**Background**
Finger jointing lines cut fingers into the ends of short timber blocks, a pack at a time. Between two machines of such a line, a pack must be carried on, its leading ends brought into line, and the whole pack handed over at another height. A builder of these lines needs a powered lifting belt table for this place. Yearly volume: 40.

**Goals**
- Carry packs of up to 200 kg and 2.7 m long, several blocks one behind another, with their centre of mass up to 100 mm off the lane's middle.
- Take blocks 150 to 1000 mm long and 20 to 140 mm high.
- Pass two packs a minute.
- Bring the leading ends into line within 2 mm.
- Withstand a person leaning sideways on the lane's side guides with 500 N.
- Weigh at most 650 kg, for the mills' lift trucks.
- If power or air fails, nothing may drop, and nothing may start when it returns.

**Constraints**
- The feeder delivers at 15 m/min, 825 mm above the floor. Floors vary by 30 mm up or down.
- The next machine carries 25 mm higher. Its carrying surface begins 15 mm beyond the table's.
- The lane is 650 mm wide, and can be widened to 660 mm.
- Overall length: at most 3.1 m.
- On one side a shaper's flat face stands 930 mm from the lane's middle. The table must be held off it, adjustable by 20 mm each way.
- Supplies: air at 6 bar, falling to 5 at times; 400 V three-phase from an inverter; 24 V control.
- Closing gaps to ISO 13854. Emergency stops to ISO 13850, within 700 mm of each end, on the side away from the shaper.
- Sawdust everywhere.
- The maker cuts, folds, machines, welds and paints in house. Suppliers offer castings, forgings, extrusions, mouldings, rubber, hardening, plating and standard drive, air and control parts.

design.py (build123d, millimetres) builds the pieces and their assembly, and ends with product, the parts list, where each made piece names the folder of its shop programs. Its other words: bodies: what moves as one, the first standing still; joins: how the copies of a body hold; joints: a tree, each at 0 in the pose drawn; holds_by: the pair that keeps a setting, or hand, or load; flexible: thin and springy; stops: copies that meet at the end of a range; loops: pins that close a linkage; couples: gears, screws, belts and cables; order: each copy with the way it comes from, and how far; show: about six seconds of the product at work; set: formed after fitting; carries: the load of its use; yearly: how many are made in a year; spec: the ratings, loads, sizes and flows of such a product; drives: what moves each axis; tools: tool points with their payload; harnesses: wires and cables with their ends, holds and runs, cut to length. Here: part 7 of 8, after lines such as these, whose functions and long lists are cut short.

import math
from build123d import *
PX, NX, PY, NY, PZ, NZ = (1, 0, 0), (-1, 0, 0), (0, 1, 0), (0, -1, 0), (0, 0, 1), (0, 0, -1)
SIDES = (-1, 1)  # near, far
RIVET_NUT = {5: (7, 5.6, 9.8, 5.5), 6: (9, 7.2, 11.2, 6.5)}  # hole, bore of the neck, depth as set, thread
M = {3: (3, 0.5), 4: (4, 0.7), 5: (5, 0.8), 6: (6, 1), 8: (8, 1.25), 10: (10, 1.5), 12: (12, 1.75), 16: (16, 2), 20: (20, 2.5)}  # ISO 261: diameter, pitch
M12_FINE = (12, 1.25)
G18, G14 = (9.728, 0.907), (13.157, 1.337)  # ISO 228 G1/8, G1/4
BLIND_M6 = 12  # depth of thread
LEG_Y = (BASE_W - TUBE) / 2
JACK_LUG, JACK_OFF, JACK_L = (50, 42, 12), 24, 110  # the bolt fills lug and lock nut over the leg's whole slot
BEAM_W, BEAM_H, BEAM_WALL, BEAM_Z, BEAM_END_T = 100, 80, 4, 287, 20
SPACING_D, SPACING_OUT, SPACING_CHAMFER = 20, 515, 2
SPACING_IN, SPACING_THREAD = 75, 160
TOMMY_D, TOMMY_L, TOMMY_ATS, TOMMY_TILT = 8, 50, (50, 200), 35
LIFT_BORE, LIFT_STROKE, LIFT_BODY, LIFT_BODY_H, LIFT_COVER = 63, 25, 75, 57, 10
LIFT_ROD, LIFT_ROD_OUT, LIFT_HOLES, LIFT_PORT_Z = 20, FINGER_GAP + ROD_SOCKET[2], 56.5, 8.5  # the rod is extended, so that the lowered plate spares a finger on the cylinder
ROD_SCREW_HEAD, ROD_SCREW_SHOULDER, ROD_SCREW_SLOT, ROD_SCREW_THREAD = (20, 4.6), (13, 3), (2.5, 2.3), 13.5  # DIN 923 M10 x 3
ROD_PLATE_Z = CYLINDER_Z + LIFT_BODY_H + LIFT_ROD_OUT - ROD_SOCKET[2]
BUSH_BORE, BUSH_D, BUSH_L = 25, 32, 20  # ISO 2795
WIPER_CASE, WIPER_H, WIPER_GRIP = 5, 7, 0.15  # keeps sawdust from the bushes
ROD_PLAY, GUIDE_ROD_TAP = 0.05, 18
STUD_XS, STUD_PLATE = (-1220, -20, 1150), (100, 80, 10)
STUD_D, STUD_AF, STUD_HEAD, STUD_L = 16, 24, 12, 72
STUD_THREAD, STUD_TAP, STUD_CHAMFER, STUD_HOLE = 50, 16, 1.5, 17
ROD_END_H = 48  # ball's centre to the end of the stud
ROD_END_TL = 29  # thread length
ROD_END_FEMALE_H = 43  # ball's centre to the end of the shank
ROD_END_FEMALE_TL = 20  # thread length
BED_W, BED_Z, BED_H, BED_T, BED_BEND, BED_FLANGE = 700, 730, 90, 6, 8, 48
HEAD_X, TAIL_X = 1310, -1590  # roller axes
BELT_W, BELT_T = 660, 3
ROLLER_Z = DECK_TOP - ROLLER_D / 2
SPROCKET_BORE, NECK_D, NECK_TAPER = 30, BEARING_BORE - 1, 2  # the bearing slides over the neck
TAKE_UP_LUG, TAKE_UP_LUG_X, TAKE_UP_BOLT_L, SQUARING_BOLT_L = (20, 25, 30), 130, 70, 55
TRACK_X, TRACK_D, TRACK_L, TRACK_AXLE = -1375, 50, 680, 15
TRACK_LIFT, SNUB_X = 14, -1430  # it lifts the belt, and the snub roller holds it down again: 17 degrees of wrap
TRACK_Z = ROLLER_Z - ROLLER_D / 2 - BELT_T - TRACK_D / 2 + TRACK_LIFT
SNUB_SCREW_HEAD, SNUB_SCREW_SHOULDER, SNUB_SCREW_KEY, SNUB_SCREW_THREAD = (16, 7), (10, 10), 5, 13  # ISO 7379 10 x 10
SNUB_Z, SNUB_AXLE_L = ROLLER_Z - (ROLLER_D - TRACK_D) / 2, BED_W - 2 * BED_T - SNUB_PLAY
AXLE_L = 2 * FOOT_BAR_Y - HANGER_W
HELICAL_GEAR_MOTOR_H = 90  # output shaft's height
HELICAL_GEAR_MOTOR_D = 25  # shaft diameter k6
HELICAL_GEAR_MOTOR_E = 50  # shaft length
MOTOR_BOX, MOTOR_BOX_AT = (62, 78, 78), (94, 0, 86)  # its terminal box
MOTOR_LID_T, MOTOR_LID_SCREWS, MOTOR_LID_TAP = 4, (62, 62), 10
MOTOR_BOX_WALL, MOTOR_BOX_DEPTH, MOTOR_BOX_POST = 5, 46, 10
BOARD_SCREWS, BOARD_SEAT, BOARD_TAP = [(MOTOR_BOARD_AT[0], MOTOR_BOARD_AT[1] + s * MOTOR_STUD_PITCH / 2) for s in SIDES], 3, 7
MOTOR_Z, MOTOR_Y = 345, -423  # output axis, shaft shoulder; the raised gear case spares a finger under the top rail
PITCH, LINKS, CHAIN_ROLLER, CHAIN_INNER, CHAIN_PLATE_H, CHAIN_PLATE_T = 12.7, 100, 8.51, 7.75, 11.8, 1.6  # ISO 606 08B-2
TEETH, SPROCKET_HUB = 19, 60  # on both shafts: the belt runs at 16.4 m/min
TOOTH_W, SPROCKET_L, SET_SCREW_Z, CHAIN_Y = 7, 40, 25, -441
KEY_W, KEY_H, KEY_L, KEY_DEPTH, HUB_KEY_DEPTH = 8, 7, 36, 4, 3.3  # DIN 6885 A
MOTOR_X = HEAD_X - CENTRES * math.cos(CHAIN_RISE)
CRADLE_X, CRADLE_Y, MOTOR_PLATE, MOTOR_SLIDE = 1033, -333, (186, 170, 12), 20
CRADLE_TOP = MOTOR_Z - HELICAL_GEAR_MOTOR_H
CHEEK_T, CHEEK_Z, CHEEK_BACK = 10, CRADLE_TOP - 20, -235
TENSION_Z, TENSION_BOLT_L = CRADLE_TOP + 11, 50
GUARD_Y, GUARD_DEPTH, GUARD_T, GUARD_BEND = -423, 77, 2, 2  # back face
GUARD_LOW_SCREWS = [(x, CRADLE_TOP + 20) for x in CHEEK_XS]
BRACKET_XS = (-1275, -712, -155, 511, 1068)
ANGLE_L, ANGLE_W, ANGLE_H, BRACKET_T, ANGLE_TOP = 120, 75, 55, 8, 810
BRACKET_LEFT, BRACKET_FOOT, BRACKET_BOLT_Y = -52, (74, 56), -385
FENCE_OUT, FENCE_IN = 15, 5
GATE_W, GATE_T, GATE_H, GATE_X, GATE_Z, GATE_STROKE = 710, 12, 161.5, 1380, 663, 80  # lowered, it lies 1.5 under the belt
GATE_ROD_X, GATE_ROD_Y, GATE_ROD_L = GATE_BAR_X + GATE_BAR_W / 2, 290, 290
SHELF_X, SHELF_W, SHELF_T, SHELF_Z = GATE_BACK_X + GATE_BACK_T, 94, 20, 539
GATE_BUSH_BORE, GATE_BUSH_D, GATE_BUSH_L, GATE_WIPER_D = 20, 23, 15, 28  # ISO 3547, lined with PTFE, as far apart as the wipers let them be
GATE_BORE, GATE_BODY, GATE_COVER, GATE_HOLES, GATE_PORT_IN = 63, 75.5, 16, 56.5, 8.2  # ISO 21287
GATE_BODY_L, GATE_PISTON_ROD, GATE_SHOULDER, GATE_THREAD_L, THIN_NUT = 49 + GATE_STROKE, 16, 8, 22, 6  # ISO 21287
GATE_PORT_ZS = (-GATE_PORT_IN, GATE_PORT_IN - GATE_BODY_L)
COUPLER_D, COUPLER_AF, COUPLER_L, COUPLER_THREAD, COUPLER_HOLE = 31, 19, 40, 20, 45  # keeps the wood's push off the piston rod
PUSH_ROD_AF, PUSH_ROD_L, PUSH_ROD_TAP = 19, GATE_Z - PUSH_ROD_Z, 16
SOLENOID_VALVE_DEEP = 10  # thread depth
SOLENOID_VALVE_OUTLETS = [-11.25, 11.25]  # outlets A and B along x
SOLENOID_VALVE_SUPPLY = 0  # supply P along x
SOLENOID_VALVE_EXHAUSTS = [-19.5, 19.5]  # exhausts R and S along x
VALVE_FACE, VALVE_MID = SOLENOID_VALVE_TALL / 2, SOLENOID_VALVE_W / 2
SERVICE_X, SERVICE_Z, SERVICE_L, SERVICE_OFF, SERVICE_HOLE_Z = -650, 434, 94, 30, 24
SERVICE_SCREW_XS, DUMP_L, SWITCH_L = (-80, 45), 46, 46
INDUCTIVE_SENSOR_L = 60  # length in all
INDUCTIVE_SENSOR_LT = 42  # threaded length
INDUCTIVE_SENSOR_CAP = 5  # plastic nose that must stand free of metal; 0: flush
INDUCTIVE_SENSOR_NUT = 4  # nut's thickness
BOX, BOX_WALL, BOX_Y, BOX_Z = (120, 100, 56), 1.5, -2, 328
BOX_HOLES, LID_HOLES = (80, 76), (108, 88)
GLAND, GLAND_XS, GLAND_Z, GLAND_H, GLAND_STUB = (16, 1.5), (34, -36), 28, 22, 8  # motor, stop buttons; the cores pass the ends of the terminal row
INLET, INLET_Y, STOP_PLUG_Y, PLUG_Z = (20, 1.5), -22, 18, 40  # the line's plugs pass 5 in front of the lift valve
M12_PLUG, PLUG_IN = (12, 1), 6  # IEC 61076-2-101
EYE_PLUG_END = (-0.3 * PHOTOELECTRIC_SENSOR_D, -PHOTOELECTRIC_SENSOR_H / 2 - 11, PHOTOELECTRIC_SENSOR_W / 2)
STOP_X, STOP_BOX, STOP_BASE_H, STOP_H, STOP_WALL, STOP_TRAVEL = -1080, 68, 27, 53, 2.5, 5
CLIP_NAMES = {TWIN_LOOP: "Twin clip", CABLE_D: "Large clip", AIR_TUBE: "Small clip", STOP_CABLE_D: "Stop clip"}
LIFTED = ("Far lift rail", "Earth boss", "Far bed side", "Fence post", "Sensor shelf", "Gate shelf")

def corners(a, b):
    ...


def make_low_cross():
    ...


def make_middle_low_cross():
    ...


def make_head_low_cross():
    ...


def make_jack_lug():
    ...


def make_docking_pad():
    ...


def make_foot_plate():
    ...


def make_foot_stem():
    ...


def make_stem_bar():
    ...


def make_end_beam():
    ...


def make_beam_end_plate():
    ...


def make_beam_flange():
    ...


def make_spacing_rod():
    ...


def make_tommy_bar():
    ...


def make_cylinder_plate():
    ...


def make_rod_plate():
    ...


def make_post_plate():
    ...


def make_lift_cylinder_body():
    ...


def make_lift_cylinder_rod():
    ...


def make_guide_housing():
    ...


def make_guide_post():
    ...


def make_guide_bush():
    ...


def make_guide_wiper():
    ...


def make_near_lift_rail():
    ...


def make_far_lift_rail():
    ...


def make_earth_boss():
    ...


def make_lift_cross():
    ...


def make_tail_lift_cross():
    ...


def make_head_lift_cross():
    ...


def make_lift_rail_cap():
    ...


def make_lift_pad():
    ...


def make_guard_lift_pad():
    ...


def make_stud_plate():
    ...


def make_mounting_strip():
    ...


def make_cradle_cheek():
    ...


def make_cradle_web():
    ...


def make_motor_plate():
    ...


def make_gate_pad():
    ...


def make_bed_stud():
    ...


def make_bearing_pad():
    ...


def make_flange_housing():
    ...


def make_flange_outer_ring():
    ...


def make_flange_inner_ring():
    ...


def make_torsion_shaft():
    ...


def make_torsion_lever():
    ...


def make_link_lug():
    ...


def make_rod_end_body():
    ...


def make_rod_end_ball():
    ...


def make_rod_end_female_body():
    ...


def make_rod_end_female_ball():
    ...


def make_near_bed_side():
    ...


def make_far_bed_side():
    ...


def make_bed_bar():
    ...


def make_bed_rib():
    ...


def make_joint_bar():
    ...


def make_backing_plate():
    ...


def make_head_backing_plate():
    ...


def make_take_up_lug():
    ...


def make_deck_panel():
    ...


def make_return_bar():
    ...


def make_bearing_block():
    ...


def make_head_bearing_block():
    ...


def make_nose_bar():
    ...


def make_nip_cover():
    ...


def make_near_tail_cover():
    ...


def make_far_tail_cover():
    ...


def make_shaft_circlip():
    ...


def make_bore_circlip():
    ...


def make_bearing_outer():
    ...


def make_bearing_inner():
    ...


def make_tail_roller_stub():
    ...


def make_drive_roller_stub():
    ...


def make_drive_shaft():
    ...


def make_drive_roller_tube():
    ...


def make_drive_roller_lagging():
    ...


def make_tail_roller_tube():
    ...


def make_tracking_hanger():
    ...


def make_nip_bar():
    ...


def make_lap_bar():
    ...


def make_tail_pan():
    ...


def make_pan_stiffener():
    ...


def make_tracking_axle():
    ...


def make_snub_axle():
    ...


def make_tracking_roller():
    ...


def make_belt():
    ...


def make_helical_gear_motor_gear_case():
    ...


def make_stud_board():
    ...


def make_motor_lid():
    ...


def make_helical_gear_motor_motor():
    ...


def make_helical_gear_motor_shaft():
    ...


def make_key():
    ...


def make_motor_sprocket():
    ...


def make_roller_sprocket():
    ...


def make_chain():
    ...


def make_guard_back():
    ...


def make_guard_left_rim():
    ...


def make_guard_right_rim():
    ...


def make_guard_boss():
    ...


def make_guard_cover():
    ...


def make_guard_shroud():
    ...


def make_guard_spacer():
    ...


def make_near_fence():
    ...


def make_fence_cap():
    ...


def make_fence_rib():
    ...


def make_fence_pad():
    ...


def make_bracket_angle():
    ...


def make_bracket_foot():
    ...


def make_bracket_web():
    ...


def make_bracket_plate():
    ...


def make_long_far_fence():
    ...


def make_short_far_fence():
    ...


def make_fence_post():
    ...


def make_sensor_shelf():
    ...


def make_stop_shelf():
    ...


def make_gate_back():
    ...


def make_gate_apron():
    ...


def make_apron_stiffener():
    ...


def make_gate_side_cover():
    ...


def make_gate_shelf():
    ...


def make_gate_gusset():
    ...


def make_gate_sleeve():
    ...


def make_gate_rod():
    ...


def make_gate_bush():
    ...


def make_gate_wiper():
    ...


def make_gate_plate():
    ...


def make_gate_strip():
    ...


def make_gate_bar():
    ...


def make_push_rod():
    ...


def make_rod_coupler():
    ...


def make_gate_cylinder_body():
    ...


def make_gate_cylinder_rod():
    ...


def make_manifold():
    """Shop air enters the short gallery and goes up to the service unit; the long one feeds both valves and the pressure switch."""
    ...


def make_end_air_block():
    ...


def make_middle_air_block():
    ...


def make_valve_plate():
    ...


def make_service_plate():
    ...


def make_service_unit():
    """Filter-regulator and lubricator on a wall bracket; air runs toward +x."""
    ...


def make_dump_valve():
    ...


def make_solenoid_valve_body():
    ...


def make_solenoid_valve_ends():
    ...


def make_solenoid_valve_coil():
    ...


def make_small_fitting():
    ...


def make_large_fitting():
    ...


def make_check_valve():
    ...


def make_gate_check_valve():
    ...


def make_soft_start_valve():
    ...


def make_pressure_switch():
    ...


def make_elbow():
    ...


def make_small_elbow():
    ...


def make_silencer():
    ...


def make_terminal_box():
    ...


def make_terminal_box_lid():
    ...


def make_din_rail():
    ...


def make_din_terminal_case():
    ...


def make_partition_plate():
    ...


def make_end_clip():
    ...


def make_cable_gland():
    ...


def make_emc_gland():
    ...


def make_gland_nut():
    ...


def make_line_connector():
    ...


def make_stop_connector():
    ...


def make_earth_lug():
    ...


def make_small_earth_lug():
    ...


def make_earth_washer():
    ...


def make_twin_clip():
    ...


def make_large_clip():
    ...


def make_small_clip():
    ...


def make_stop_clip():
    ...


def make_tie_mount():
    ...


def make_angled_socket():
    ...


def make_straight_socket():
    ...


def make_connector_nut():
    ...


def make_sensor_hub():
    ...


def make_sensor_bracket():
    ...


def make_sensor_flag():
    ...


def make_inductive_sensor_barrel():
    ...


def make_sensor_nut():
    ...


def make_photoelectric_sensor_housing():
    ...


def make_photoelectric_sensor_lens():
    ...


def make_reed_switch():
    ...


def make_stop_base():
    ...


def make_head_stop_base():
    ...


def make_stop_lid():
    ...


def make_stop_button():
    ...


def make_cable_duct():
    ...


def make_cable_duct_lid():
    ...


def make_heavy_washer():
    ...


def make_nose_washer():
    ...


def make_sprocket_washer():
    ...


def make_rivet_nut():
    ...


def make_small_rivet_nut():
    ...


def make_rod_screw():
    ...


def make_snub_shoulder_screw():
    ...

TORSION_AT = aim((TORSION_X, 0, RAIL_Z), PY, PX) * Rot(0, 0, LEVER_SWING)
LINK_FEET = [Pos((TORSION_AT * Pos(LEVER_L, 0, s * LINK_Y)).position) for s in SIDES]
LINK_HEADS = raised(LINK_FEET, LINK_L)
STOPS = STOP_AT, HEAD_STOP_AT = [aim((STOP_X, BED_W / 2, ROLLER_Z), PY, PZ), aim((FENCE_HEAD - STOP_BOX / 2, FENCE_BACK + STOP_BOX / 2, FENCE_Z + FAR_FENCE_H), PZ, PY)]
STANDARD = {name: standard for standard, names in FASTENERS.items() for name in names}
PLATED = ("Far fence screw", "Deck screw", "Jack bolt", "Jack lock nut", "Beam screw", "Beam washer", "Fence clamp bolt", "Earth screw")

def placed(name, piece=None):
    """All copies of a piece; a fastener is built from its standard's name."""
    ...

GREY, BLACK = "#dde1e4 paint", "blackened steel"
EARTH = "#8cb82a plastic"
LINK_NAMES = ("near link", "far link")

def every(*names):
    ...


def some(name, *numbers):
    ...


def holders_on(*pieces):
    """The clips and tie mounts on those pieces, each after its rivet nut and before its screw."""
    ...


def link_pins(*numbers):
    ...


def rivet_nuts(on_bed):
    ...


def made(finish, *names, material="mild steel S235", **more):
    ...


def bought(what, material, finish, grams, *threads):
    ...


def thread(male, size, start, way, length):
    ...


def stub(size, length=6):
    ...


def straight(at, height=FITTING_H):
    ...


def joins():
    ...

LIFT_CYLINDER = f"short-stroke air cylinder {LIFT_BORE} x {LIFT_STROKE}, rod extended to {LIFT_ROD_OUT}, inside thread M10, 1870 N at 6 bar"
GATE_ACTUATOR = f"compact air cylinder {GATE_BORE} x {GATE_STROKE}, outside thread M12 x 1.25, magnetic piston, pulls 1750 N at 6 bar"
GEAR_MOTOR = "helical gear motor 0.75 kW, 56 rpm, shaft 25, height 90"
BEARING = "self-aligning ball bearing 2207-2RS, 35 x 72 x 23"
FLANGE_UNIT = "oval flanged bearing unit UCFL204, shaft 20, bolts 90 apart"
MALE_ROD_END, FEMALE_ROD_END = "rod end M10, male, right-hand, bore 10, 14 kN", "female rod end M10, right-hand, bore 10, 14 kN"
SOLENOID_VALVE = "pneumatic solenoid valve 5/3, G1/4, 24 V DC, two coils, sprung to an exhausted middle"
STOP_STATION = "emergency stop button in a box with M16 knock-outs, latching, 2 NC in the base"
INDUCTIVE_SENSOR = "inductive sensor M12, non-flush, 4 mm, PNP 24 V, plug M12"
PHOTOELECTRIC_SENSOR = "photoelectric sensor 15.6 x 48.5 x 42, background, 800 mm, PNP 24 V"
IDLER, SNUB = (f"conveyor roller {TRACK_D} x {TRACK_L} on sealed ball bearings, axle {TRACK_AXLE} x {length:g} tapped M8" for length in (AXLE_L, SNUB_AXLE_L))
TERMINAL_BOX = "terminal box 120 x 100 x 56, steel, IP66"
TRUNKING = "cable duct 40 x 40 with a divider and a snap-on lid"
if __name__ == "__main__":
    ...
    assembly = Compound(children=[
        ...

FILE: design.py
        *placed("Low cross", make_low_cross()),  # Low cross
        *placed("Middle low cross", make_middle_low_cross()),  # Middle low cross
        *placed("Head low cross", make_head_low_cross()),  # Head low cross
        *placed("Jack lug", make_jack_lug()),  # Jack lug
        *placed("Docking pad", make_docking_pad()),  # Docking pad
        *placed("Foot plate", make_foot_plate()),  # Foot plate
        *placed("Foot stem", make_foot_stem()),  # Foot stem
        *placed("Stem bar", make_stem_bar()),  # Stem bar
        *placed("Leg clamp washer"),  # Leg clamp washer
        *placed("Leg clamp bolt"),  # Leg clamp bolt
        *placed("Jack bolt"),  # Jack bolt
        *placed("Jack lock nut"),  # Jack lock nut
        *placed("End beam", make_end_beam()),  # End beam
        *placed("Beam end plate", make_beam_end_plate()),  # Beam end plate
        *placed("Beam flange", make_beam_flange()),  # Beam flange
        *placed("Beam washer"),  # Beam washer
        *placed("Beam screw"),  # Beam screw
        *placed("Beam nut"),  # Beam nut
        *placed("Spacing rod", make_spacing_rod()),  # Spacing rod
        *placed("Spacing washer"),  # Spacing washer
        *placed("Spacing lock nut"),  # Spacing lock nut
        *placed("Tommy bar", make_tommy_bar()),  # Tommy bar
        *placed("Cylinder plate", make_cylinder_plate()),  # Cylinder plate
        *placed("Cylinder screw"),  # Cylinder screw
        *placed("Cylinder plate screw"),  # Cylinder plate screw
        *placed("Lift cylinder body", make_lift_cylinder_body()),  # Lift cylinder body
        *placed("Lift cylinder rod", make_lift_cylinder_rod()),  # Lift cylinder rod
        *placed("Guide housing", make_guide_housing()),  # Guide housing
        *placed("Guide housing screw"),  # Guide housing screw
        *placed("Guide bush", make_guide_bush()),  # Guide bush
        *placed("Guide wiper", make_guide_wiper()),  # Guide wiper
        *placed("Guide post", make_guide_post()),  # Guide post
        *placed("Post plate", make_post_plate()),  # Post plate
        *placed("Guide post screw"),  # Guide post screw
        *placed("Rod plate", make_rod_plate()),  # Rod plate
        *placed("Rod screw", make_rod_screw()),  # Rod screw
        *placed("Rod plate screw"),  # Rod plate screw
        *placed("Post plate screw"),  # Post plate screw
        *placed("Rivet nut", make_rivet_nut()),  # Rivet nut
        *placed("Near lift rail", make_near_lift_rail()),  # Near lift rail
        *placed("Far lift rail", make_far_lift_rail()),  # Far lift rail
        *placed("Lift rail cap", make_lift_rail_cap()),  # Lift rail cap
        *placed("Tail lift cross", make_tail_lift_cross()),  # Tail lift cross
        *placed("Lift cross", make_lift_cross()),  # Lift cross
        *placed("Head lift cross", make_head_lift_cross()),  # Head lift cross
        *placed("Lift pad", make_lift_pad()),  # Lift pad
        *placed("Guard lift pad", make_guard_lift_pad()),  # Guard lift pad
        *placed("Stud plate", make_stud_plate()),  # Stud plate
        *placed("Mounting strip", make_mounting_strip()),  # Mounting strip
        *placed("Cradle cheek", make_cradle_cheek()),  # Cradle cheek
        *placed("Cradle web", make_cradle_web()),  # Cradle web
        *placed("Motor plate", make_motor_plate()),  # Motor plate
        *placed("Gate pad", make_gate_pad()),  # Gate pad
        *placed("Earth boss", make_earth_boss()),  # Earth boss
        *placed("Bed stud", make_bed_stud()),  # Bed stud
        *placed("Stud lock nut"),  # Stud lock nut
        *placed("Bearing pad", make_bearing_pad()),  # Bearing pad
        *placed("Flange bearing", make_flange_housing()),  # Flange bearing
        *placed("Flange bearing outer", make_flange_outer_ring()),  # Flange bearing outer
        *placed("Flange bearing inner", make_flange_inner_ring()),  # Flange bearing inner
        *placed("Flange washer"),  # Flange washer
        *placed("Flange bolt"),  # Flange bolt
        *placed("Torsion shaft", make_torsion_shaft()),  # Torsion shaft
        *placed("Torsion lever", make_torsion_lever()),  # Torsion lever
        *placed("Link lug", make_link_lug()),  # Link lug
        *placed("Male rod end", make_rod_end_body()),  # Male rod end
        *placed("Male rod end ball", make_rod_end_ball()),  # Male rod end ball
        *placed("Female rod end", make_rod_end_female_body()),  # Female rod end
        *placed("Female rod end ball", make_rod_end_female_ball()),  # Female rod end ball
        *placed("Link lock nut"),  # Link lock nut
        *placed("Link washer"),  # Link washer
        *placed("Link screw"),  # Link screw
        *placed("Link nut"),  # Link nut
        *placed("Near bed side", make_near_bed_side()),  # Near bed side
        *placed("Far bed side", make_far_bed_side()),  # Far bed side
        *placed("Bed bar", make_bed_bar()),  # Bed bar
        *placed("Bed rib", make_bed_rib()),  # Bed rib
        *placed("Joint bar", make_joint_bar()),  # Joint bar
        *placed("Backing plate", make_backing_plate()),  # Backing plate
        *placed("Head backing plate", make_head_backing_plate()),  # Head backing plate
        *placed("Take-up lug", make_take_up_lug()),  # Take-up lug
        *placed("Bed washer"),  # Bed washer
        *placed("Bed screw"),  # Bed screw
        *placed("Deck panel", make_deck_panel()),  # Deck panel
        *placed("Deck screw"),  # Deck screw
        *placed("Return bar", make_return_bar()),  # Return bar
        *placed("Return bar washer"),  # Return bar washer
        *placed("Return bar screw"),  # Return bar screw
        *placed("Bearing block", make_bearing_block()),  # Bearing block
        *placed("Head bearing block", make_head_bearing_block()),  # Head bearing block
        *placed("Block washer"),  # Block washer
        *placed("Block screw"),  # Block screw
        *placed("Take-up bolt"),  # Take-up bolt
        *placed("Squaring bolt"),  # Squaring bolt
        *placed("Take-up lock nut"),  # Take-up lock nut
        *placed("Bearing outer", make_bearing_outer()),  # Bearing outer
        *placed("Bearing inner", make_bearing_inner()),  # Bearing inner
        *placed("Shaft circlip", make_shaft_circlip()),  # Shaft circlip
        *placed("Bore circlip", make_bore_circlip()),  # Bore circlip
        *placed("Drive shaft", make_drive_shaft()),  # Drive shaft
        *placed("Drive roller stub", make_drive_roller_stub()),  # Drive roller stub
        *placed("Drive roller tube", make_drive_roller_tube()),  # Drive roller tube
        *placed("Drive roller lagging", make_drive_roller_lagging()),  # Drive roller lagging
        *placed("Tail roller stub", make_tail_roller_stub()),  # Tail roller stub
        *placed("Tail roller tube", make_tail_roller_tube()),  # Tail roller tube
        *placed("Belt", make_belt()),  # Belt
        *placed("Tracking hanger", make_tracking_hanger()),  # Tracking hanger
        *placed("Hanger washer"),  # Hanger washer
        *placed("Hanger bolt"),  # Hanger bolt
        *placed("Tracking axle", make_tracking_axle()),  # Tracking axle
        *placed("Tracking roller", make_tracking_roller()),  # Tracking roller
        *placed("Axle screw"),  # Axle screw
        *placed("Snub axle", make_snub_axle()),  # Snub axle
        *placed("Snub roller", make_tracking_roller()),  # Snub roller
        *placed("Snub screw"),  # Snub screw
        *placed("Snub shoulder screw", make_snub_shoulder_screw()),  # Snub shoulder screw
        *placed("Nip bar", make_nip_bar()),  # Nip bar
        *placed("Lap bar", make_lap_bar()),  # Lap bar
        *placed("Nip bar screw"),  # Nip bar screw
        *placed("Tail pan", make_tail_pan()),  # Tail pan
        *placed("Pan stiffener", make_pan_stiffener()),  # Pan stiffener
        *placed("Pan washer", make_heavy_washer()),  # Pan washer
        *placed("Pan bolt"),  # Pan bolt
        *placed("Nose bar", make_nose_bar()),  # Nose bar
        *placed("Nose washer", make_nose_washer()),  # Nose washer
        *placed("Nose screw"),  # Nose screw
        *placed("Nip cover", make_nip_cover()),  # Nip cover
        *placed("Near tail cover", make_near_tail_cover()),  # Near tail cover
        *placed("Far tail cover", make_far_tail_cover()),  # Far tail cover
        *placed("Nip cover screw"),  # Nip cover screw
        *placed("Gear case", make_helical_gear_motor_gear_case()),  # Gear case
        *placed("Motor", make_helical_gear_motor_motor()),  # Motor
        *placed("Motor shaft", make_helical_gear_motor_shaft()),  # Motor shaft
        *placed("Stud board", make_stud_board()),  # Stud board
        *placed("Stud board screw"),  # Stud board screw
        *placed("Motor lid", make_motor_lid()),  # Motor lid
        *placed("Motor lid screw"),  # Motor lid screw
        *placed("Cradle washer"),  # Cradle washer
        *placed("Cradle bolt"),  # Cradle bolt
        *placed("Cradle nut"),  # Cradle nut
        *placed("Tension bolt"),  # Tension bolt
        *placed("Tension lock nut"),  # Tension lock nut
        *placed("Motor sprocket", make_motor_sprocket()),  # Motor sprocket
        *placed("Roller sprocket", make_roller_sprocket()),  # Roller sprocket
        *placed("Key", make_key()),  # Key
        *placed("Set screw"),  # Set screw
        *placed("Sprocket washer", make_sprocket_washer()),  # Sprocket washer
        *placed("Sprocket bolt"),  # Sprocket bolt
        *placed("Chain", make_chain()),  # Chain
        *placed("Guard back", make_guard_back()),  # Guard back
        *placed("Guard left rim", make_guard_left_rim()),  # Guard left rim
        *placed("Guard right rim", make_guard_right_rim()),  # Guard right rim
        *placed("Guard boss", make_guard_boss()),  # Guard boss
        *placed("Guard shroud", make_guard_shroud()),  # Guard shroud
        *placed("Guard cover", make_guard_cover()),  # Guard cover
        *placed("Cover screw"),  # Cover screw
        *placed("Guard spacer", make_guard_spacer()),  # Guard spacer
        *placed("Guard upper screw"),  # Guard upper screw
        *placed("Guard lower screw"),  # Guard lower screw
        *placed("Bracket angle", make_bracket_angle()),  # Bracket angle
        *placed("Angle washer"),  # Angle washer
        *placed("Angle screw"),  # Angle screw
        *placed("Angle nut"),  # Angle nut
        *placed("Bracket foot", make_bracket_foot()),  # Bracket foot
        *placed("Bracket web", make_bracket_web()),  # Bracket web
        *placed("Bracket plate", make_bracket_plate()),  # Bracket plate
        *placed("Bracket screw"),  # Bracket screw
        *placed("Fence clamp washer", make_heavy_washer()),  # Fence clamp washer
        *placed("Fence clamp bolt"),  # Fence clamp bolt
        *placed("Near fence", make_near_fence()),  # Near fence
        *placed("Fence cap", make_fence_cap()),  # Fence cap
        *placed("Fence rib", make_fence_rib()),  # Fence rib
        *placed("Fence pad", make_fence_pad()),  # Fence pad
        *placed("Fence post", make_fence_post()),  # Fence post
        *placed("Post screw"),  # Post screw
        *placed("Long far fence", make_long_far_fence()),  # Long far fence
        *placed("Short far fence", make_short_far_fence()),  # Short far fence
        *placed("Far fence screw"),  # Far fence screw
        *placed("Sensor shelf", make_sensor_shelf()),  # Sensor shelf
        *placed("Stop shelf", make_stop_shelf()),  # Stop shelf
        *placed("Gate back", make_gate_back()),  # Gate back
        *placed("Gate shelf", make_gate_shelf()),  # Gate shelf
        *placed("Gate gusset", make_gate_gusset()),  # Gate gusset
        *placed("Gate back washer"),  # Gate back washer
        *placed("Gate back screw"),  # Gate back screw
        *placed("Gate apron", make_gate_apron()),  # Gate apron
        *placed("Apron stiffener", make_apron_stiffener()),  # Apron stiffener
        *placed("Gate side cover", make_gate_side_cover()),  # Gate side cover
        *placed("Apron screw"),  # Apron screw
        *placed("Gate sleeve", make_gate_sleeve()),  # Gate sleeve
        *placed("Gate bush", make_gate_bush()),  # Gate bush
        *placed("Gate wiper", make_gate_wiper()),  # Gate wiper
        *placed("Gate cylinder body", make_gate_cylinder_body()),  # Gate cylinder body
        *placed("Gate cylinder rod", make_gate_cylinder_rod()),  # Gate cylinder rod
        *placed("Gate check valve", make_gate_check_valve()),  # Gate check valve
        *placed("Gate cylinder screw"),  # Gate cylinder screw
        *placed("Push rod lock nut"),  # Push rod lock nut
        *placed("Rod coupler", make_rod_coupler()),  # Rod coupler
        *placed("Push rod", make_push_rod()),  # Push rod
        *placed("Gate rod", make_gate_rod()),  # Gate rod
        *placed("Gate bar", make_gate_bar()),  # Gate bar
        *placed("Gate plate", make_gate_plate()),  # Gate plate
        *placed("Gate strip", make_gate_strip()),  # Gate strip
        *placed("Gate strip screw"),  # Gate strip screw
        *placed("Gate bar screw"),  # Gate bar screw
        *placed("Manifold", make_manifold()),  # Manifold
        *placed("Manifold screw"),  # Manifold screw
        *placed("Service plate", make_service_plate()),  # Service plate
        *placed("Service plate screw"),  # Service plate screw
        *placed("Service unit", make_service_unit()),  # Service unit
        *placed("Service unit screw"),  # Service unit screw
        *placed("Dump valve", make_dump_valve()),  # Dump valve
        *placed("Soft start valve", make_soft_start_valve()),  # Soft start valve
        *placed("Pressure switch", make_pressure_switch()),  # Pressure switch
        *placed("Valve plate", make_valve_plate()),  # Valve plate
        *placed("Valve plate screw"),  # Valve plate screw
        *placed("Lift valve body", make_solenoid_valve_body()),  # Lift valve body
        *placed("Lift valve ends", make_solenoid_valve_ends()),  # Lift valve ends
        *placed("Lift valve coil", make_solenoid_valve_coil()),  # Lift valve coil
        *placed("Valve body", make_solenoid_valve_body()),  # Valve body
        *placed("Valve ends", make_solenoid_valve_ends()),  # Valve ends
        *placed("Valve coil", make_solenoid_valve_coil()),  # Valve coil
        *placed("Valve washer"),  # Valve washer
        *placed("Valve screw"),  # Valve screw
        *placed("Silencer", make_silencer()),  # Silencer
        *placed("Elbow", make_elbow()),  # Elbow
        *placed("Check valve", make_check_valve()),  # Check valve
        *placed("Large fitting", make_large_fitting()),  # Large fitting
        *placed("End air block", make_end_air_block()),  # End air block
        *placed("Middle air block", make_middle_air_block()),  # Middle air block

        *placed("End block screw"),  # End block screw
        *placed("Middle block screw"),  # Middle block screw
        *placed("Small fitting", make_small_fitting()),  # Small fitting
        *placed("Small elbow", make_small_elbow()),  # Small elbow
        *placed("Terminal box", make_terminal_box()),  # Terminal box
        *placed("Box screw"),  # Box screw
        *placed("Terminal box lid", make_terminal_box_lid()),  # Terminal box lid
        *placed("Lid screw"),  # Lid screw
        *placed("DIN rail", make_din_rail()),  # DIN rail
        *placed("DIN rail screw"),  # DIN rail screw
        *placed("Terminal", make_din_terminal_case()),  # Terminal
        *placed("Earth terminal", make_din_terminal_case()),  # Earth terminal
        *placed("Partition plate", make_partition_plate()),  # Partition plate
        *placed("End clip", make_end_clip()),  # End clip
        *placed("Earth lug", make_earth_lug()),  # Earth lug
        *placed("Small earth lug", make_small_earth_lug()),  # Small earth lug
        *placed("Earth washer", make_earth_washer()),  # Earth washer
        *placed("Earth screw"),  # Earth screw
        *placed("Cable gland", make_cable_gland()),  # Cable gland
        *placed("Gland nut", make_gland_nut()),  # Gland nut
        *placed("EMC gland", make_emc_gland()),  # EMC gland
        *placed("EMC gland nut", make_gland_nut()),  # EMC gland nut
        *placed("Line connector", make_line_connector()),  # Line connector
        *placed("Connector nut", make_connector_nut()),  # Connector nut
        *placed("Stop connector", make_stop_connector()),  # Stop connector
        *placed("Sensor hub", make_sensor_hub()),  # Sensor hub
        *placed("Hub screw"),  # Hub screw
        *placed("Sensor bracket", make_sensor_bracket()),  # Sensor bracket
        *placed("Sensor bracket screw"),  # Sensor bracket screw
        *placed("Height sensor", make_inductive_sensor_barrel()),  # Height sensor
        *placed("Sensor nut", make_sensor_nut()),  # Sensor nut
        *placed("Sensor flag", make_sensor_flag()),  # Sensor flag
        *placed("Wood sensor", make_photoelectric_sensor_housing()),  # Wood sensor
        *placed("Wood sensor lens", make_photoelectric_sensor_lens()),  # Wood sensor lens
        *placed("Sensor screw"),  # Sensor screw
        *placed("Reed switch", make_reed_switch()),  # Reed switch
        *placed("Stop base", make_stop_base()),  # Stop base
        *placed("Head stop base", make_head_stop_base()),  # Head stop base
        *placed("Stop base screw"),  # Stop base screw
        *placed("Stop lid", make_stop_lid()),  # Stop lid
        *placed("Stop button", make_stop_button()),  # Stop button
        *placed("Cable duct", make_cable_duct()),  # Cable duct
        *placed("Duct screw"),  # Duct screw
        *placed("Cable duct lid", make_cable_duct_lid()),  # Cable duct lid
        *placed("Twin clip", make_twin_clip()),  # Twin clip
        *placed("Small clip", make_small_clip()),  # Small clip
        *placed("Large clip", make_large_clip()),  # Large clip
        *placed("Stop clip", make_stop_clip()),  # Stop clip
        *placed("Tie mount", make_tie_mount()),  # Tie mount
        *placed("Clip screw"),  # Clip screw
        *placed("Long clip screw"),  # Long clip screw
        *placed("Small rivet nut", make_small_rivet_nut()),  # Small rivet nut
        *placed("Angled socket", make_angled_socket()),  # Angled socket
        *placed("Straight socket", make_straight_socket()),  # Straight socket
    ])

product = {
    "name": "Lifting belt table of a finger jointing line",
    "yearly": 40,
    "pieces": {
        **made(GREY, "Near top rail", "Far top rail", "Rail cap", "Tail top cross", "Middle top cross", "Head top cross", "Leg", "Head leg", "Leg sleeve", "Manifold rail", "Gate air rail",
               "Low rail", "Low cross", "Middle low cross", "Head low cross", "Docking pad", "Foot plate", "Foot stem", "Stem bar", "End beam", "Beam flange",
               "Near lift rail", "Far lift rail", "Lift rail cap", "Tail lift cross", "Lift cross", "Head lift cross", "Lift pad", "Guard lift pad", "Mounting strip",
               "Cradle web", "Motor plate", "Gate pad", "Earth boss", "Near bed side", "Far bed side", "Bed bar", "Bed rib", "Joint bar", "Backing plate", "Head backing plate",
               "Near fence", "Fence cap", "Fence rib", "Fence pad", "Fence post", "Sensor shelf", "Stop shelf", "Guard boss", "Guard shroud", "Bearing pad", "Link lug",
               "Gate shelf", "Gate plate", "Service plate", "Valve plate", "Sensor bracket", "Sensor flag", "Pan stiffener"),
        **made(GREY, "Long far fence", "Short far fence", "Gate bar", "Gate back", "Gate gusset", material="structural steel S355"),
        **made(GREY, "Guard back", "Guard left rim", "Guard right rim", "Guard cover", "Tail pan", material="steel DC01"),
        **made(GREY, "Jack lug", threads=[thread(False, M[12], (0, JACK_OFF, 0), PZ, JACK_LUG[2])]),
        **made(GREY, "Take-up lug", threads=[thread(False, M[10], (-TAKE_UP_LUG[0] / 2, 0, 0), PX, TAKE_UP_LUG[0])]),
        **made(GREY, "Cradle cheek", threads=[thread(False, M[8], (-CHEEK_T / 2, 0, TENSION_Z - CRADLE_TOP), PX, CHEEK_T),
                                              thread(False, M[6], (0, GUARD_Y - CRADLE_Y, GUARD_LOW_SCREWS[0][1] - CRADLE_TOP), PY, BLIND_M6)]),
        **made(GREY, "Beam end plate", threads=[thread(False, M[SPACING_D], (0, 0, 0), PZ, BEAM_END_T)]),
        **made(GREY, "Stud plate", threads=[thread(False, M[STUD_D], (0, 0, 0), PZ, STUD_PLATE[2])]),
        **made(BLACK, "Spacing rod", material="alloy steel 42CrMo4", threads=[thread(True, M[SPACING_D], (0, 0, -SPACING_IN), PZ, SPACING_THREAD)]),
        **made(BLACK, "Bed stud", material="steel C45", threads=[thread(True, M[STUD_D], (0, 0, -STUD_L), PZ, STUD_THREAD),
                                                                 thread(False, M[10], (0, 0, 0), NZ, STUD_TAP)]),
        **made(BLACK, "Cylinder plate", "Rod plate", "Post plate", "Guide housing", "Bearing block", "Head bearing block", "Guard spacer", "Bracket angle", "Bracket foot", "Bracket web", "Bracket plate",
               "Gate sleeve", "Tracking hanger", "Nip bar", "Lap bar", "Nip cover", "Near tail cover", "Far tail cover", "Gate apron", "Gate side cover", "Apron stiffener"),
        **made(BLACK, "Push rod", threads=[thread(False, M12_FINE, (0, 0, 0), PZ, PUSH_ROD_TAP), thread(False, M[8], (0, 0, PUSH_ROD_L), NZ, GUIDE_ROD_TAP)]),
        **made("chrome", "Guide post", "Gate rod", material="hardened shaft steel"),
        **made("zinc steel", "Deck panel", material="galvanised steel DX51D"),
        **made("zinc steel", "Return bar"),
        **made(BLACK, "Drive shaft", "Drive roller stub", "Drive roller tube", "Tail roller stub", "Tail roller tube", "Torsion shaft", "Torsion lever", material="structural steel S355"),
        **made("black rubber", "Drive roller lagging", material="cast polyurethane"),
        **made("white plastic", "Gate strip", material="UHMW-PE"),
        **made("black anodised", "Manifold", material="aluminium 6061-T6"),
        **made("anodised aluminium", "End air block", "Middle air block", "Nose bar", material="aluminium 6061-T6"),
        **{name: {"bought": standard, "finish": "zinc steel" if name in PLATED else BLACK} for name, standard in STANDARD.items()},
        **{name: bought("heavy washer DIN6340 M8, 8.4 x 23 x 4", "steel C45", "zinc steel", 11) for name in ("Fence clamp washer", "Pan washer")},
        "Tommy bar": bought(f"slotted spring pin ISO 8752 {TOMMY_D} x {TOMMY_L}, heavy duty, 42.76 kN", "spring steel", BLACK, 11.2),
        "Nose washer": bought("heavy washer DIN6340 M6, 6.4 x 17 x 3", "steel C45", "zinc steel", 4.6),
        "Sprocket washer": bought("large or penny washer ISO7093 M12, 37 x 3, zinc steel", "steel", "zinc steel", 22),
        "Shaft circlip": {**bought("shaft circlip DIN 471 35 x 1.5, groove 33 x 1.6", "spring steel", BLACK, 4), "flexible": True},
        "Bore circlip": {**bought("bore circlip DIN 472 72 x 2.5, groove 75 x 2.65", "spring steel", BLACK, 20), "flexible": True},
        **{name: {**bought(f"blind rivet nut M{m}, small countersunk head, steel", "steel", "zinc steel", grams, thread(False, M[m], (0, 0, -RIVET_NUT[m][2]), PZ, RIVET_NUT[m][3])), "set": True}
           for name, m, grams in (("Rivet nut", 6, 3.4), ("Small rivet nut", 5, 1.6))},
        "Rod screw": bought("slotted shoulder screw DIN923 M10 x 3, 5.8", "steel", BLACK, 25, stub(M[10], ROD_SCREW_THREAD)),
        "Snub shoulder screw": bought("shoulder screw 10 x 10, M8, ISO 7379, 12.9", "steel", BLACK, 20, stub(M[8], SNUB_SCREW_THREAD)),
        "Lift cylinder body": bought(LIFT_CYLINDER, "aluminium", "aluminium", 560, *[thread(False, M[8], p, PZ, 16) for p in corners(LIFT_HOLES, LIFT_HOLES)],
                                     *[thread(False, G18, (LIFT_BODY / 2, 0, z), NX, 6) for z in (LIFT_PORT_Z, LIFT_BODY_H - LIFT_PORT_Z)]),
        "Lift cylinder rod": bought(LIFT_CYLINDER, "steel C45", "chrome", 210, thread(False, M[10], (0, 0, LIFT_BODY_H + LIFT_ROD_OUT), NZ, 16)),
        "Gate cylinder body": bought(GATE_ACTUATOR, "aluminium", "anodised aluminium", 1130, *[thread(False, M[8], p, NZ, GATE_COVER) for p in corners(GATE_HOLES, GATE_HOLES)],
                                     *[thread(False, G18, (GATE_BODY / 2, 0, z), NX, 8) for z in GATE_PORT_ZS]),
        "Gate cylinder rod": bought(GATE_ACTUATOR, "steel C45", "chrome", 330, thread(True, M12_FINE, (0, 0, GATE_SHOULDER), PZ, GATE_THREAD_L)),
        "Rod coupler": bought("self-aligning rod coupler M12 x 1.25, floats 0.75 mm and 5 degrees, 4400 N", "steel", "zinc steel", 160,
                              thread(False, M12_FINE, (0, 0, 0), PZ, COUPLER_THREAD), thread(True, M12_FINE, (0, 0, COUPLER_L), PZ, COUPLER_THREAD)),
        "Guide bush": bought(f"sintered bronze bush {BUSH_BORE} x {BUSH_D} x {BUSH_L}", "sintered bronze SINT-A50, oil-soaked", "bronze", 52),
        "Gate bush": bought(f"wrapped composite bush {GATE_BUSH_BORE} x {GATE_BUSH_D} x {GATE_BUSH_L}", "mild steel strip with sintered bronze and PTFE lining", "tin-plated steel", 11.4),
        **{name: bought(f"rod wiper {bore} x {d} x {WIPER_CASE}/{WIPER_H}, NBR lip in a steel case", "rubber NBR", "black rubber", 4)
           for name, bore, d in (("Guide wiper", BUSH_BORE, BUSH_D), ("Gate wiper", GATE_BUSH_BORE, GATE_WIPER_D))},
        "Bearing outer": bought(BEARING, "bearing steel 100Cr6", "steel", 275),
        "Bearing inner": bought(BEARING, "bearing steel 100Cr6", "steel", 135),
        "Flange bearing": bought(FLANGE_UNIT, "cast iron", "grey paint", 300),
        "Flange bearing outer": bought(FLANGE_UNIT, "bearing steel 100Cr6 with rubber seals", "bright steel", 88),
        "Flange bearing inner": bought(FLANGE_UNIT, "bearing steel 100Cr6", "bright steel", 72),
        "Male rod end": bought(MALE_ROD_END, "steel", "zinc steel", 37.1, thread(True, M[10], (0, 0, -ROD_END_H), PZ, ROD_END_TL)),
        "Female rod end": bought(FEMALE_ROD_END, "steel", "zinc steel", 55.1, thread(False, M[10], (0, 0, -ROD_END_FEMALE_H), PZ, ROD_END_FEMALE_TL)),
        "Male rod end ball": bought(MALE_ROD_END, "bearing steel", "chrome", 16.9),
        "Female rod end ball": bought(FEMALE_ROD_END, "bearing steel", "chrome", 16.9),
        "Belt": bought(f"conveyor belt {BELT_W} x {BELT_T}, green PVC on polyester, 6095 round, ends cut for a finger splice", "polyester fabric coated with soft PVC", "#3c8a4a plastic", 14500),
        **{name: bought(what, "steel", "black paint", 1400) for name, what in (("Tracking roller", IDLER), ("Snub roller", SNUB))},
        **{name: bought(what, "steel", "zinc steel", grams, *[thread(False, M[8], (0, 0, s * length / 2), (0, 0, -s), 15) for s in SIDES])
           for name, what, length, grams in (("Tracking axle", IDLER, AXLE_L, 1000), ("Snub axle", SNUB, SNUB_AXLE_L, 960))},
        "Gear case": bought(GEAR_MOTOR, "cast iron", "grey paint", 9350),
        "Motor": bought(GEAR_MOTOR, "aluminium and steel", "grey paint", 10905, thread(False, GLAND, Vector(MOTOR_BOX_AT) + (0, MOTOR_BOX[1] / 2, 0), NY, MOTOR_BOX_WALL),
                        *[thread(False, M[4], Vector(MOTOR_BOX_AT) + (MOTOR_BOX[0] / 2, u, v), NX, MOTOR_LID_TAP) for u, v in corners(*MOTOR_LID_SCREWS)],
                        *[thread(False, M[3], Vector(MOTOR_BOX_AT) + (MOTOR_BOX[0] / 2 - MOTOR_BOX_DEPTH, u, v), NX, BOARD_TAP) for u, v in BOARD_SCREWS]),
        "Stud board": bought("insulating terminal board with six brass studs M4 and a star bridge, 500 V; comes in its box", "PA6-GF30 V0", "white plastic", 30),
        "Motor lid": bought("terminal box lid 78 x 78 with gasket; comes with its box", "aluminium", "grey paint", 65),
        "Motor shaft": bought(GEAR_MOTOR, "steel C45", "steel", 750, thread(False, M[10], (HELICAL_GEAR_MOTOR_E, 0, HELICAL_GEAR_MOTOR_H), NX, 20)),
        **{name: bought(f"sprocket 08B-2, duplex, {TEETH} teeth, bore {bore}, keyway 8", "steel C45", "steel", grams,
                        *[thread(False, M[6], Vector(0, 0, SET_SCREW_Z) + Vector(way) * bore / 2, way, (SPROCKET_HUB - bore) / 2) for way in (PX, PY)])
           for name, bore, grams in (("Motor sprocket", HELICAL_GEAR_MOTOR_D, 880), ("Roller sprocket", SPROCKET_BORE, 810))},
        "Key": bought(f"parallel key DIN6885 A 8 x 7 x {KEY_L}, steel C45", "steel C45", "bright steel", 15),
        "Chain": bought(f"roller chain 08B-2, duplex, {LINKS} pitches", "steel", "steel", 1715),
        "Service unit": bought("filter-regulator and lubricator G1/4, flow from the right, 10 bar", "aluminium, zinc and pc", "grey", 400,
                               *[thread(False, G14, (s * SERVICE_L / 2, SERVICE_OFF, 0), (-s, 0, 0), 8) for s in SIDES]),
        "Dump valve": bought("lockable dump valve 3/2, G1/4", "aluminium", "red paint", 70, stub(G14, 7), thread(False, G14, (0, 0, DUMP_L), NZ, 8)),
        "Soft start valve": bought("soft-start banjo valve G1/4, 8 mm tube, 10 bar", "brass and pbt", "black plastic", 40, stub(G14, 5.5)),
        "Pressure switch": bought("pressure switch G1/4, closes over 4 bar, 24 V", "brass", "black plastic", 60, stub(G14, 9), thread(True, M12_PLUG, (0, 0, SWITCH_L), NZ, 10)),
        **{name: bought(SOLENOID_VALVE, "aluminium", "aluminium", 134, thread(False, G14, (SOLENOID_VALVE_SUPPLY, -VALVE_FACE, VALVE_MID), PY, SOLENOID_VALVE_DEEP),
                        *[thread(False, G14, (x, VALVE_FACE, VALVE_MID), NY, SOLENOID_VALVE_DEEP) for x in SOLENOID_VALVE_OUTLETS],
                        *[thread(False, G18, (x, -VALVE_FACE, VALVE_MID), PY, SOLENOID_VALVE_DEEP) for x in SOLENOID_VALVE_EXHAUSTS])
           for name in ("Valve body", "Lift valve body")},
        **{name: bought(SOLENOID_VALVE, "pa6", "black plastic", 22) for name in ("Valve ends", "Lift valve ends")},
        **{name: bought(SOLENOID_VALVE, "pa6 over copper", "black plastic", 167) for name in ("Valve coil", "Lift valve coil")},
        **{name: bought(f"pilot-operated check valve with meter-out flow control, G1/8, 8 mm tube with a 4 mm branch, pilot 4 mm, bleed button on the {where}", "brass and pbt", "black plastic", 48, stub(G18, 5.5))
           for name, where in (("Check valve", "end"), ("Gate check valve", "side"))},
        "Elbow": bought("push-in banjo elbow G1/4, 8 mm tube, swivelling, 10 bar", "brass and pbt", "black plastic", 22, stub(G14, 5.5)),
        "Small elbow": bought("push-in banjo elbow G1/8, 8 mm tube, swivelling, 10 bar", "brass and pbt", "black plastic", 16, stub(G18, 5.5)),
        "Large fitting": bought("push-in pneumatic fitting G1/4, 8 mm tube, straight, 10 bar", "brass and pbt", "black plastic", 22, stub(G14)),
        "Small fitting": bought("push-in pneumatic fitting G1/8, 8 mm tube, straight, 10 bar", "brass and pbt", "black plastic", 15, stub(G18)),
        "Silencer": bought("exhaust silencer G1/8, sintered bronze", "brass", "brass", 8, stub(G18)),
        "Terminal box": bought(TERMINAL_BOX, "steel", "grey paint", 420, *[thread(False, M[4], (u, v, BOX[2] - BOX_WALL), NZ, 12) for u, v in corners(*LID_HOLES)]),
        "Terminal box lid": bought(TERMINAL_BOX, "steel", "grey paint", 140),
        "DIN rail": bought("DIN rail 35 x 7.5", "steel", "zinc steel", 40),
        "Terminal": bought("rail terminal 2.5 mm2 24 A", "PA6-GF30 V0", "light grey plastic", 7.3),
        "End clip": bought("end clip for DIN rail 35", "pa6", "grey plastic", 3),
        "Cable gland": bought("black polyamide gland M16 x 1.5, 20 across flats, for cable of 4.5 to 10 mm", "pa6", "black plastic", 8, stub(GLAND, GLAND_STUB)),
        "Gland nut": bought("gland lock nut M16 x 1.5", "pa6", "black plastic", 2, thread(False, GLAND, (0, 0, 0), PZ, 5)),
        "EMC gland": bought("nickel-plated brass EMC gland M16 x 1.5 with a contact spring for the screen, 20 across flats, for cable of 4.5 to 10 mm", "brass", "nickel", 32, stub(GLAND, GLAND_STUB)),
        "EMC gland nut": bought("EMC lock nut M16 x 1.5, toothed to cut through paint", "brass", "nickel", 7, thread(False, GLAND, (0, 0, 0), PZ, 5)),
        "Partition plate": bought("partition plate for rail terminals, 2 thick", "PA6-GF30 V0", "orange plastic", 6),
        "Line connector": bought("panel plug M23, 3 poles and earth, 400 V 16 A, screen on its metal shell, with wires of 1.5 mm2", "brass", "nickel", 70, stub(INLET, GLAND_STUB)),
        "Connector nut": bought("EMC lock nut M20 x 1.5, toothed to cut through paint", "brass", "nickel", 6, thread(False, INLET, (0, 0, 0), PZ, 4)),
        "Stop connector": bought("panel plug M12, 4 poles, 24 V 4 A, with wires of 0.5 mm2 insulated for 500 V", "brass", "nickel", 18, stub(GLAND, GLAND_STUB)),
        "Earth terminal": bought("rail earth terminal 2.5 mm2, green and yellow", "PA6-GF30 V0", EARTH, 11),
        "Earth lug": bought("crimp ring terminal M5, bare, 4 to 6 mm2", "copper, tinned", "tin", 2),
        "Small earth lug": bought("crimp ring terminal M5, bare, 1.5 to 2.5 mm2", "copper, tinned", "tin", 1.5),
        "Earth washer": bought("serrated lock washer DIN 6798 A, 5.3 x 10", "spring steel", "zinc steel", 0.3),
        **{name: bought(f"moulded loop clip for tube or cable of {d} mm, hole for M5", "pa6", "black plastic", grams) for (d, name), grams in zip(CLIP_NAMES.items(), (1.4, 1, 0.9, 0.8))},
        "Tie mount": bought("screw-on mount for cable ties to 5 wide, hole for M5", "pa6", "black plastic", 1),
        "Angled socket": bought("moulded end of a sensor lead, M12, angled, 3 poles, 24 V", "tpu and brass", "black plastic", 12, thread(False, M12_PLUG, (0, 0, 0), NZ, PLUG_IN)),
        "Straight socket": bought("moulded end of a sensor lead, M12, straight, 3 poles, 24 V", "tpu and brass", "black plastic", 10, thread(False, M12_PLUG, (0, 0, 0), NZ, PLUG_IN)),
        "Sensor hub": bought("passive distribution box, 8 x M12 of two signals each, with panel plug M23, 19 poles, 24 V", "pbt", "black plastic", 330),
        "Height sensor": bought(INDUCTIVE_SENSOR, "brass, nickel plated", "nickel", 28,
                                thread(True, (12, 1), (0, 0, -INDUCTIVE_SENSOR_CAP), NZ, INDUCTIVE_SENSOR_LT - INDUCTIVE_SENSOR_CAP),
                                thread(True, M12_PLUG, (0, 0, -INDUCTIVE_SENSOR_L), PZ, 10)),
        "Sensor nut": bought("sensor's hexagon nut M12 x 1, 17 across flats, 4 thick", "brass, nickel plated", "nickel", 4.6, thread(False, (12, 1), (0, 0, 0), PZ, INDUCTIVE_SENSOR_NUT)),
        "Wood sensor": bought(PHOTOELECTRIC_SENSOR, "abs", "dark grey plastic", 60, thread(True, M12_PLUG, EYE_PLUG_END, PY, 10)),
        "Wood sensor lens": bought(PHOTOELECTRIC_SENSOR, "acrylic", "red plastic", 1),
        "Reed switch": bought("reed switch with clamp for a cylinder slot, 24 V, with a flexing lead and plug M12", "pa6", "black plastic", 3),
        **{name: bought(STOP_STATION, "abs", "grey plastic", 71) for name in ("Stop base", "Head stop base")},
        "Stop lid": bought(STOP_STATION, "abs", "yellow plastic", 54),
        "Stop button": bought(STOP_STATION, "pa6", "red plastic", 14),
        "Cable duct": bought(TRUNKING, "PVC", "light grey plastic", 410),
        "Cable duct lid": bought(TRUNKING, "PVC", "light grey plastic", 110),
    },
    # Belt and chain run round their wheels, and the lift's piston rods and the gate's coupler float a little; each is listed with the body that carries it
    "bodies": {
        "base": ["Near top rail-1"],
        "bed": every("Near lift rail", "Far lift rail", "Lift rail cap", "Tail lift cross", "Lift cross", "Head lift cross", "Lift pad", "Guard lift pad", "Stud plate",
                     "Mounting strip", "Cradle cheek", "Cradle web", "Motor plate", "Gate pad", "Earth boss", "Sensor flag", "Bed stud", "Stud lock nut", "Link lug", "Male rod end ball",
                     "Lift cylinder rod", "Guide post", "Post plate", "Guide post screw", "Rod plate", "Rod screw", "Rod plate screw", "Post plate screw",
                     "Near bed side", "Far bed side", "Bed bar", "Bed rib", "Joint bar", "Backing plate", "Head backing plate", "Take-up lug", "Bed washer", "Bed screw", "Deck panel", "Deck screw",
                     "Return bar", "Return bar washer", "Return bar screw", "Tracking hanger", "Hanger washer", "Hanger bolt", "Tracking axle", "Axle screw", "Nip bar", "Lap bar", "Nip bar screw",
                     "Bearing block", "Block washer", "Block screw", "Take-up bolt", "Squaring bolt", "Take-up lock nut", "Bearing outer", "Belt", "Tail pan", "Pan stiffener", "Pan washer", "Pan bolt",
                     "Head bearing block", "Bore circlip", "Snub axle", "Snub screw", "Snub shoulder screw", "Nose bar", "Nose washer", "Nose screw", "Nip cover", "Near tail cover", "Far tail cover", "Nip cover screw",
                     "Gear case", "Motor", "Stud board", "Stud board screw", "Motor lid", "Motor lid screw", "Cradle washer", "Cradle bolt", "Cradle nut", "Tension bolt", "Tension lock nut", "Chain",
                     "Guard back", "Guard left rim", "Guard right rim", "Guard boss", "Guard shroud", "Guard cover", "Cover screw", "Guard spacer", "Guard upper screw", "Guard lower screw",
                     "Bracket angle", "Angle washer", "Angle screw", "Angle nut", "Fence clamp washer", "Fence clamp bolt",
                     "Fence post", "Post screw", "Long far fence", "Short far fence", "Far fence screw", "Sensor shelf", "Wood sensor", "Wood sensor lens", "Sensor screw",
                     "Gate back", "Gate shelf", "Gate gusset", "Gate back washer", "Gate back screw", "Gate apron", "Apron stiffener", "Gate side cover", "Apron screw", "Gate sleeve", "Gate bush", "Gate wiper",
                     "Gate cylinder body", "Gate cylinder screw", "Gate check valve", "Reed switch", "Stop shelf", "Stop base", "Head stop base", "Stop base screw", "Stop lid")
        + every("Cable gland")[1:] + every("Gland nut")[2:] + every("Straight socket") + ["EMC gland-2", "Earth lug-2", "Earth washer-3", "Earth screw-3"] + link_pins(3, 4) + holders_on(*LIFTED) + rivet_nuts(on_bed=True),
        "torsion shaft": every("Torsion shaft", "Torsion lever", "Flange bearing inner", "Female rod end ball") + link_pins(1, 2),
        **{link: [f"{name}-{k + 1}" for name in ("Male rod end", "Female rod end", "Link lock nut")] for k, link in enumerate(LINK_NAMES)},
        "motor shaft": every("Motor shaft", "Motor sprocket") + some("Set screw", 1, 2),
        "drive roller": every("Drive shaft", "Drive roller stub", "Drive roller tube", "Drive roller lagging", "Roller sprocket", "Key", "Sprocket washer", "Sprocket bolt")
        + some("Set screw", 3, 4) + some("Bearing inner", 3, 4) + some("Shaft circlip", 3, 4),
        "tail roller": every("Tail roller stub", "Tail roller tube") + some("Bearing inner", 1, 2) + some("Shaft circlip", 1, 2),
        "tracking roller": ["Tracking roller-1"],
        "snub roller": ["Snub roller-1"],
        "gate": every("Gate plate", "Gate strip", "Gate strip screw", "Gate bar", "Gate bar screw", "Gate rod", "Push rod", "Push rod lock nut", "Rod coupler", "Gate cylinder rod"),
        "fence": every("Near fence", "Fence cap", "Fence rib", "Fence pad", "Bracket foot", "Bracket web", "Bracket plate", "Bracket screw"),
        "stop button": ["Stop button-1"],
        "head stop button": ["Stop button-2"],
    },
    # Thread lock is on the rod, guide post, gate bar, snub and set screws and the sprocket bolt, and sealant on the screws through the floors of both boxes; neither is listed as glue
    "joins": joins(),
    # Set with a spanner and locked: feet 36 down and 49 up, bed studs, spacing rod, tail blocks 20, head blocks 1.5, motor and tracking roller 10 each way; drawn fixed
    # The links' screws are tightened in the lugs' slots with the bed down on all six pistons.
    # The nose bar fills the 22 mm between belt and gate to 4 on each side; apron and side cover shut off the way of the gate's bar. The line's next machine takes the wood over within 15.
    "joints": [
        {"name": "lift", "type": "slide", "on": "base", "moves": "bed", "at": [0, -LEG_Y, ROD_PLATE_Z], "axis": PZ, "range": [0, LIFT_STROKE]},
        {"name": "torsion shaft", "type": "hinge", "on": "base", "moves": "torsion shaft", "at": list(TORSION_AT.position), "axis": PY},
        *[{"name": link, "type": "hinge", "on": "bed", "moves": link, "at": list(at.position), "axis": PY} for link, at in zip(LINK_NAMES, LINK_HEADS)],
        {"name": "motor", "type": "hinge", "on": "bed", "moves": "motor shaft", "at": [MOTOR_X, MOTOR_Y, MOTOR_Z], "axis": PY},
        {"name": "drive roller", "type": "hinge", "on": "bed", "moves": "drive roller", "at": [HEAD_X, 0, ROLLER_Z], "axis": PY},
        {"name": "tail roller", "type": "hinge", "on": "bed", "moves": "tail roller", "at": [TAIL_X, 0, ROLLER_Z], "axis": PY},
        {"name": "tracking roller", "type": "hinge", "on": "bed", "moves": "tracking roller", "at": [TRACK_X, 0, TRACK_Z], "axis": PY},
        {"name": "snub roller", "type": "hinge", "on": "bed", "moves": "snub roller", "at": [SNUB_X, 0, SNUB_Z], "axis": PY},
        {"name": "gate", "type": "slide", "on": "bed", "moves": "gate", "at": [GATE_ROD_X, 0, SHELF_Z], "axis": PZ, "range": [0, GATE_STROKE]},
        {"name": "fence", "type": "slide", "on": "bed", "moves": "fence", "at": [BRACKET_XS[2], BRACKET_BOLT_Y, ANGLE_TOP], "axis": PY, "range": [-FENCE_OUT, FENCE_IN],
         "holds_by": ["Fence clamp washer-3", "Bracket foot-3"]},
        {"name": "emergency stop", "type": "slide", "on": "bed", "moves": "stop button", "at": [STOP_X, BED_W / 2 + STOP_H, ROLLER_Z], "axis": NY, "range": [0, STOP_TRAVEL],
         "holds_by": ["Stop lid-1", "Stop button-1"]},
        {"name": "head emergency stop", "type": "slide", "on": "bed", "moves": "head stop button", "at": list(straight(HEAD_STOP_AT, STOP_H).position), "axis": NZ, "range": [0, STOP_TRAVEL],
         "holds_by": ["Stop lid-2", "Stop button-2"]},
    ],
    "loops": [{"between": [link, "torsion shaft"], "at": list(at.position), "axis": PY} for link, at in zip(LINK_NAMES, LINK_FEET)],
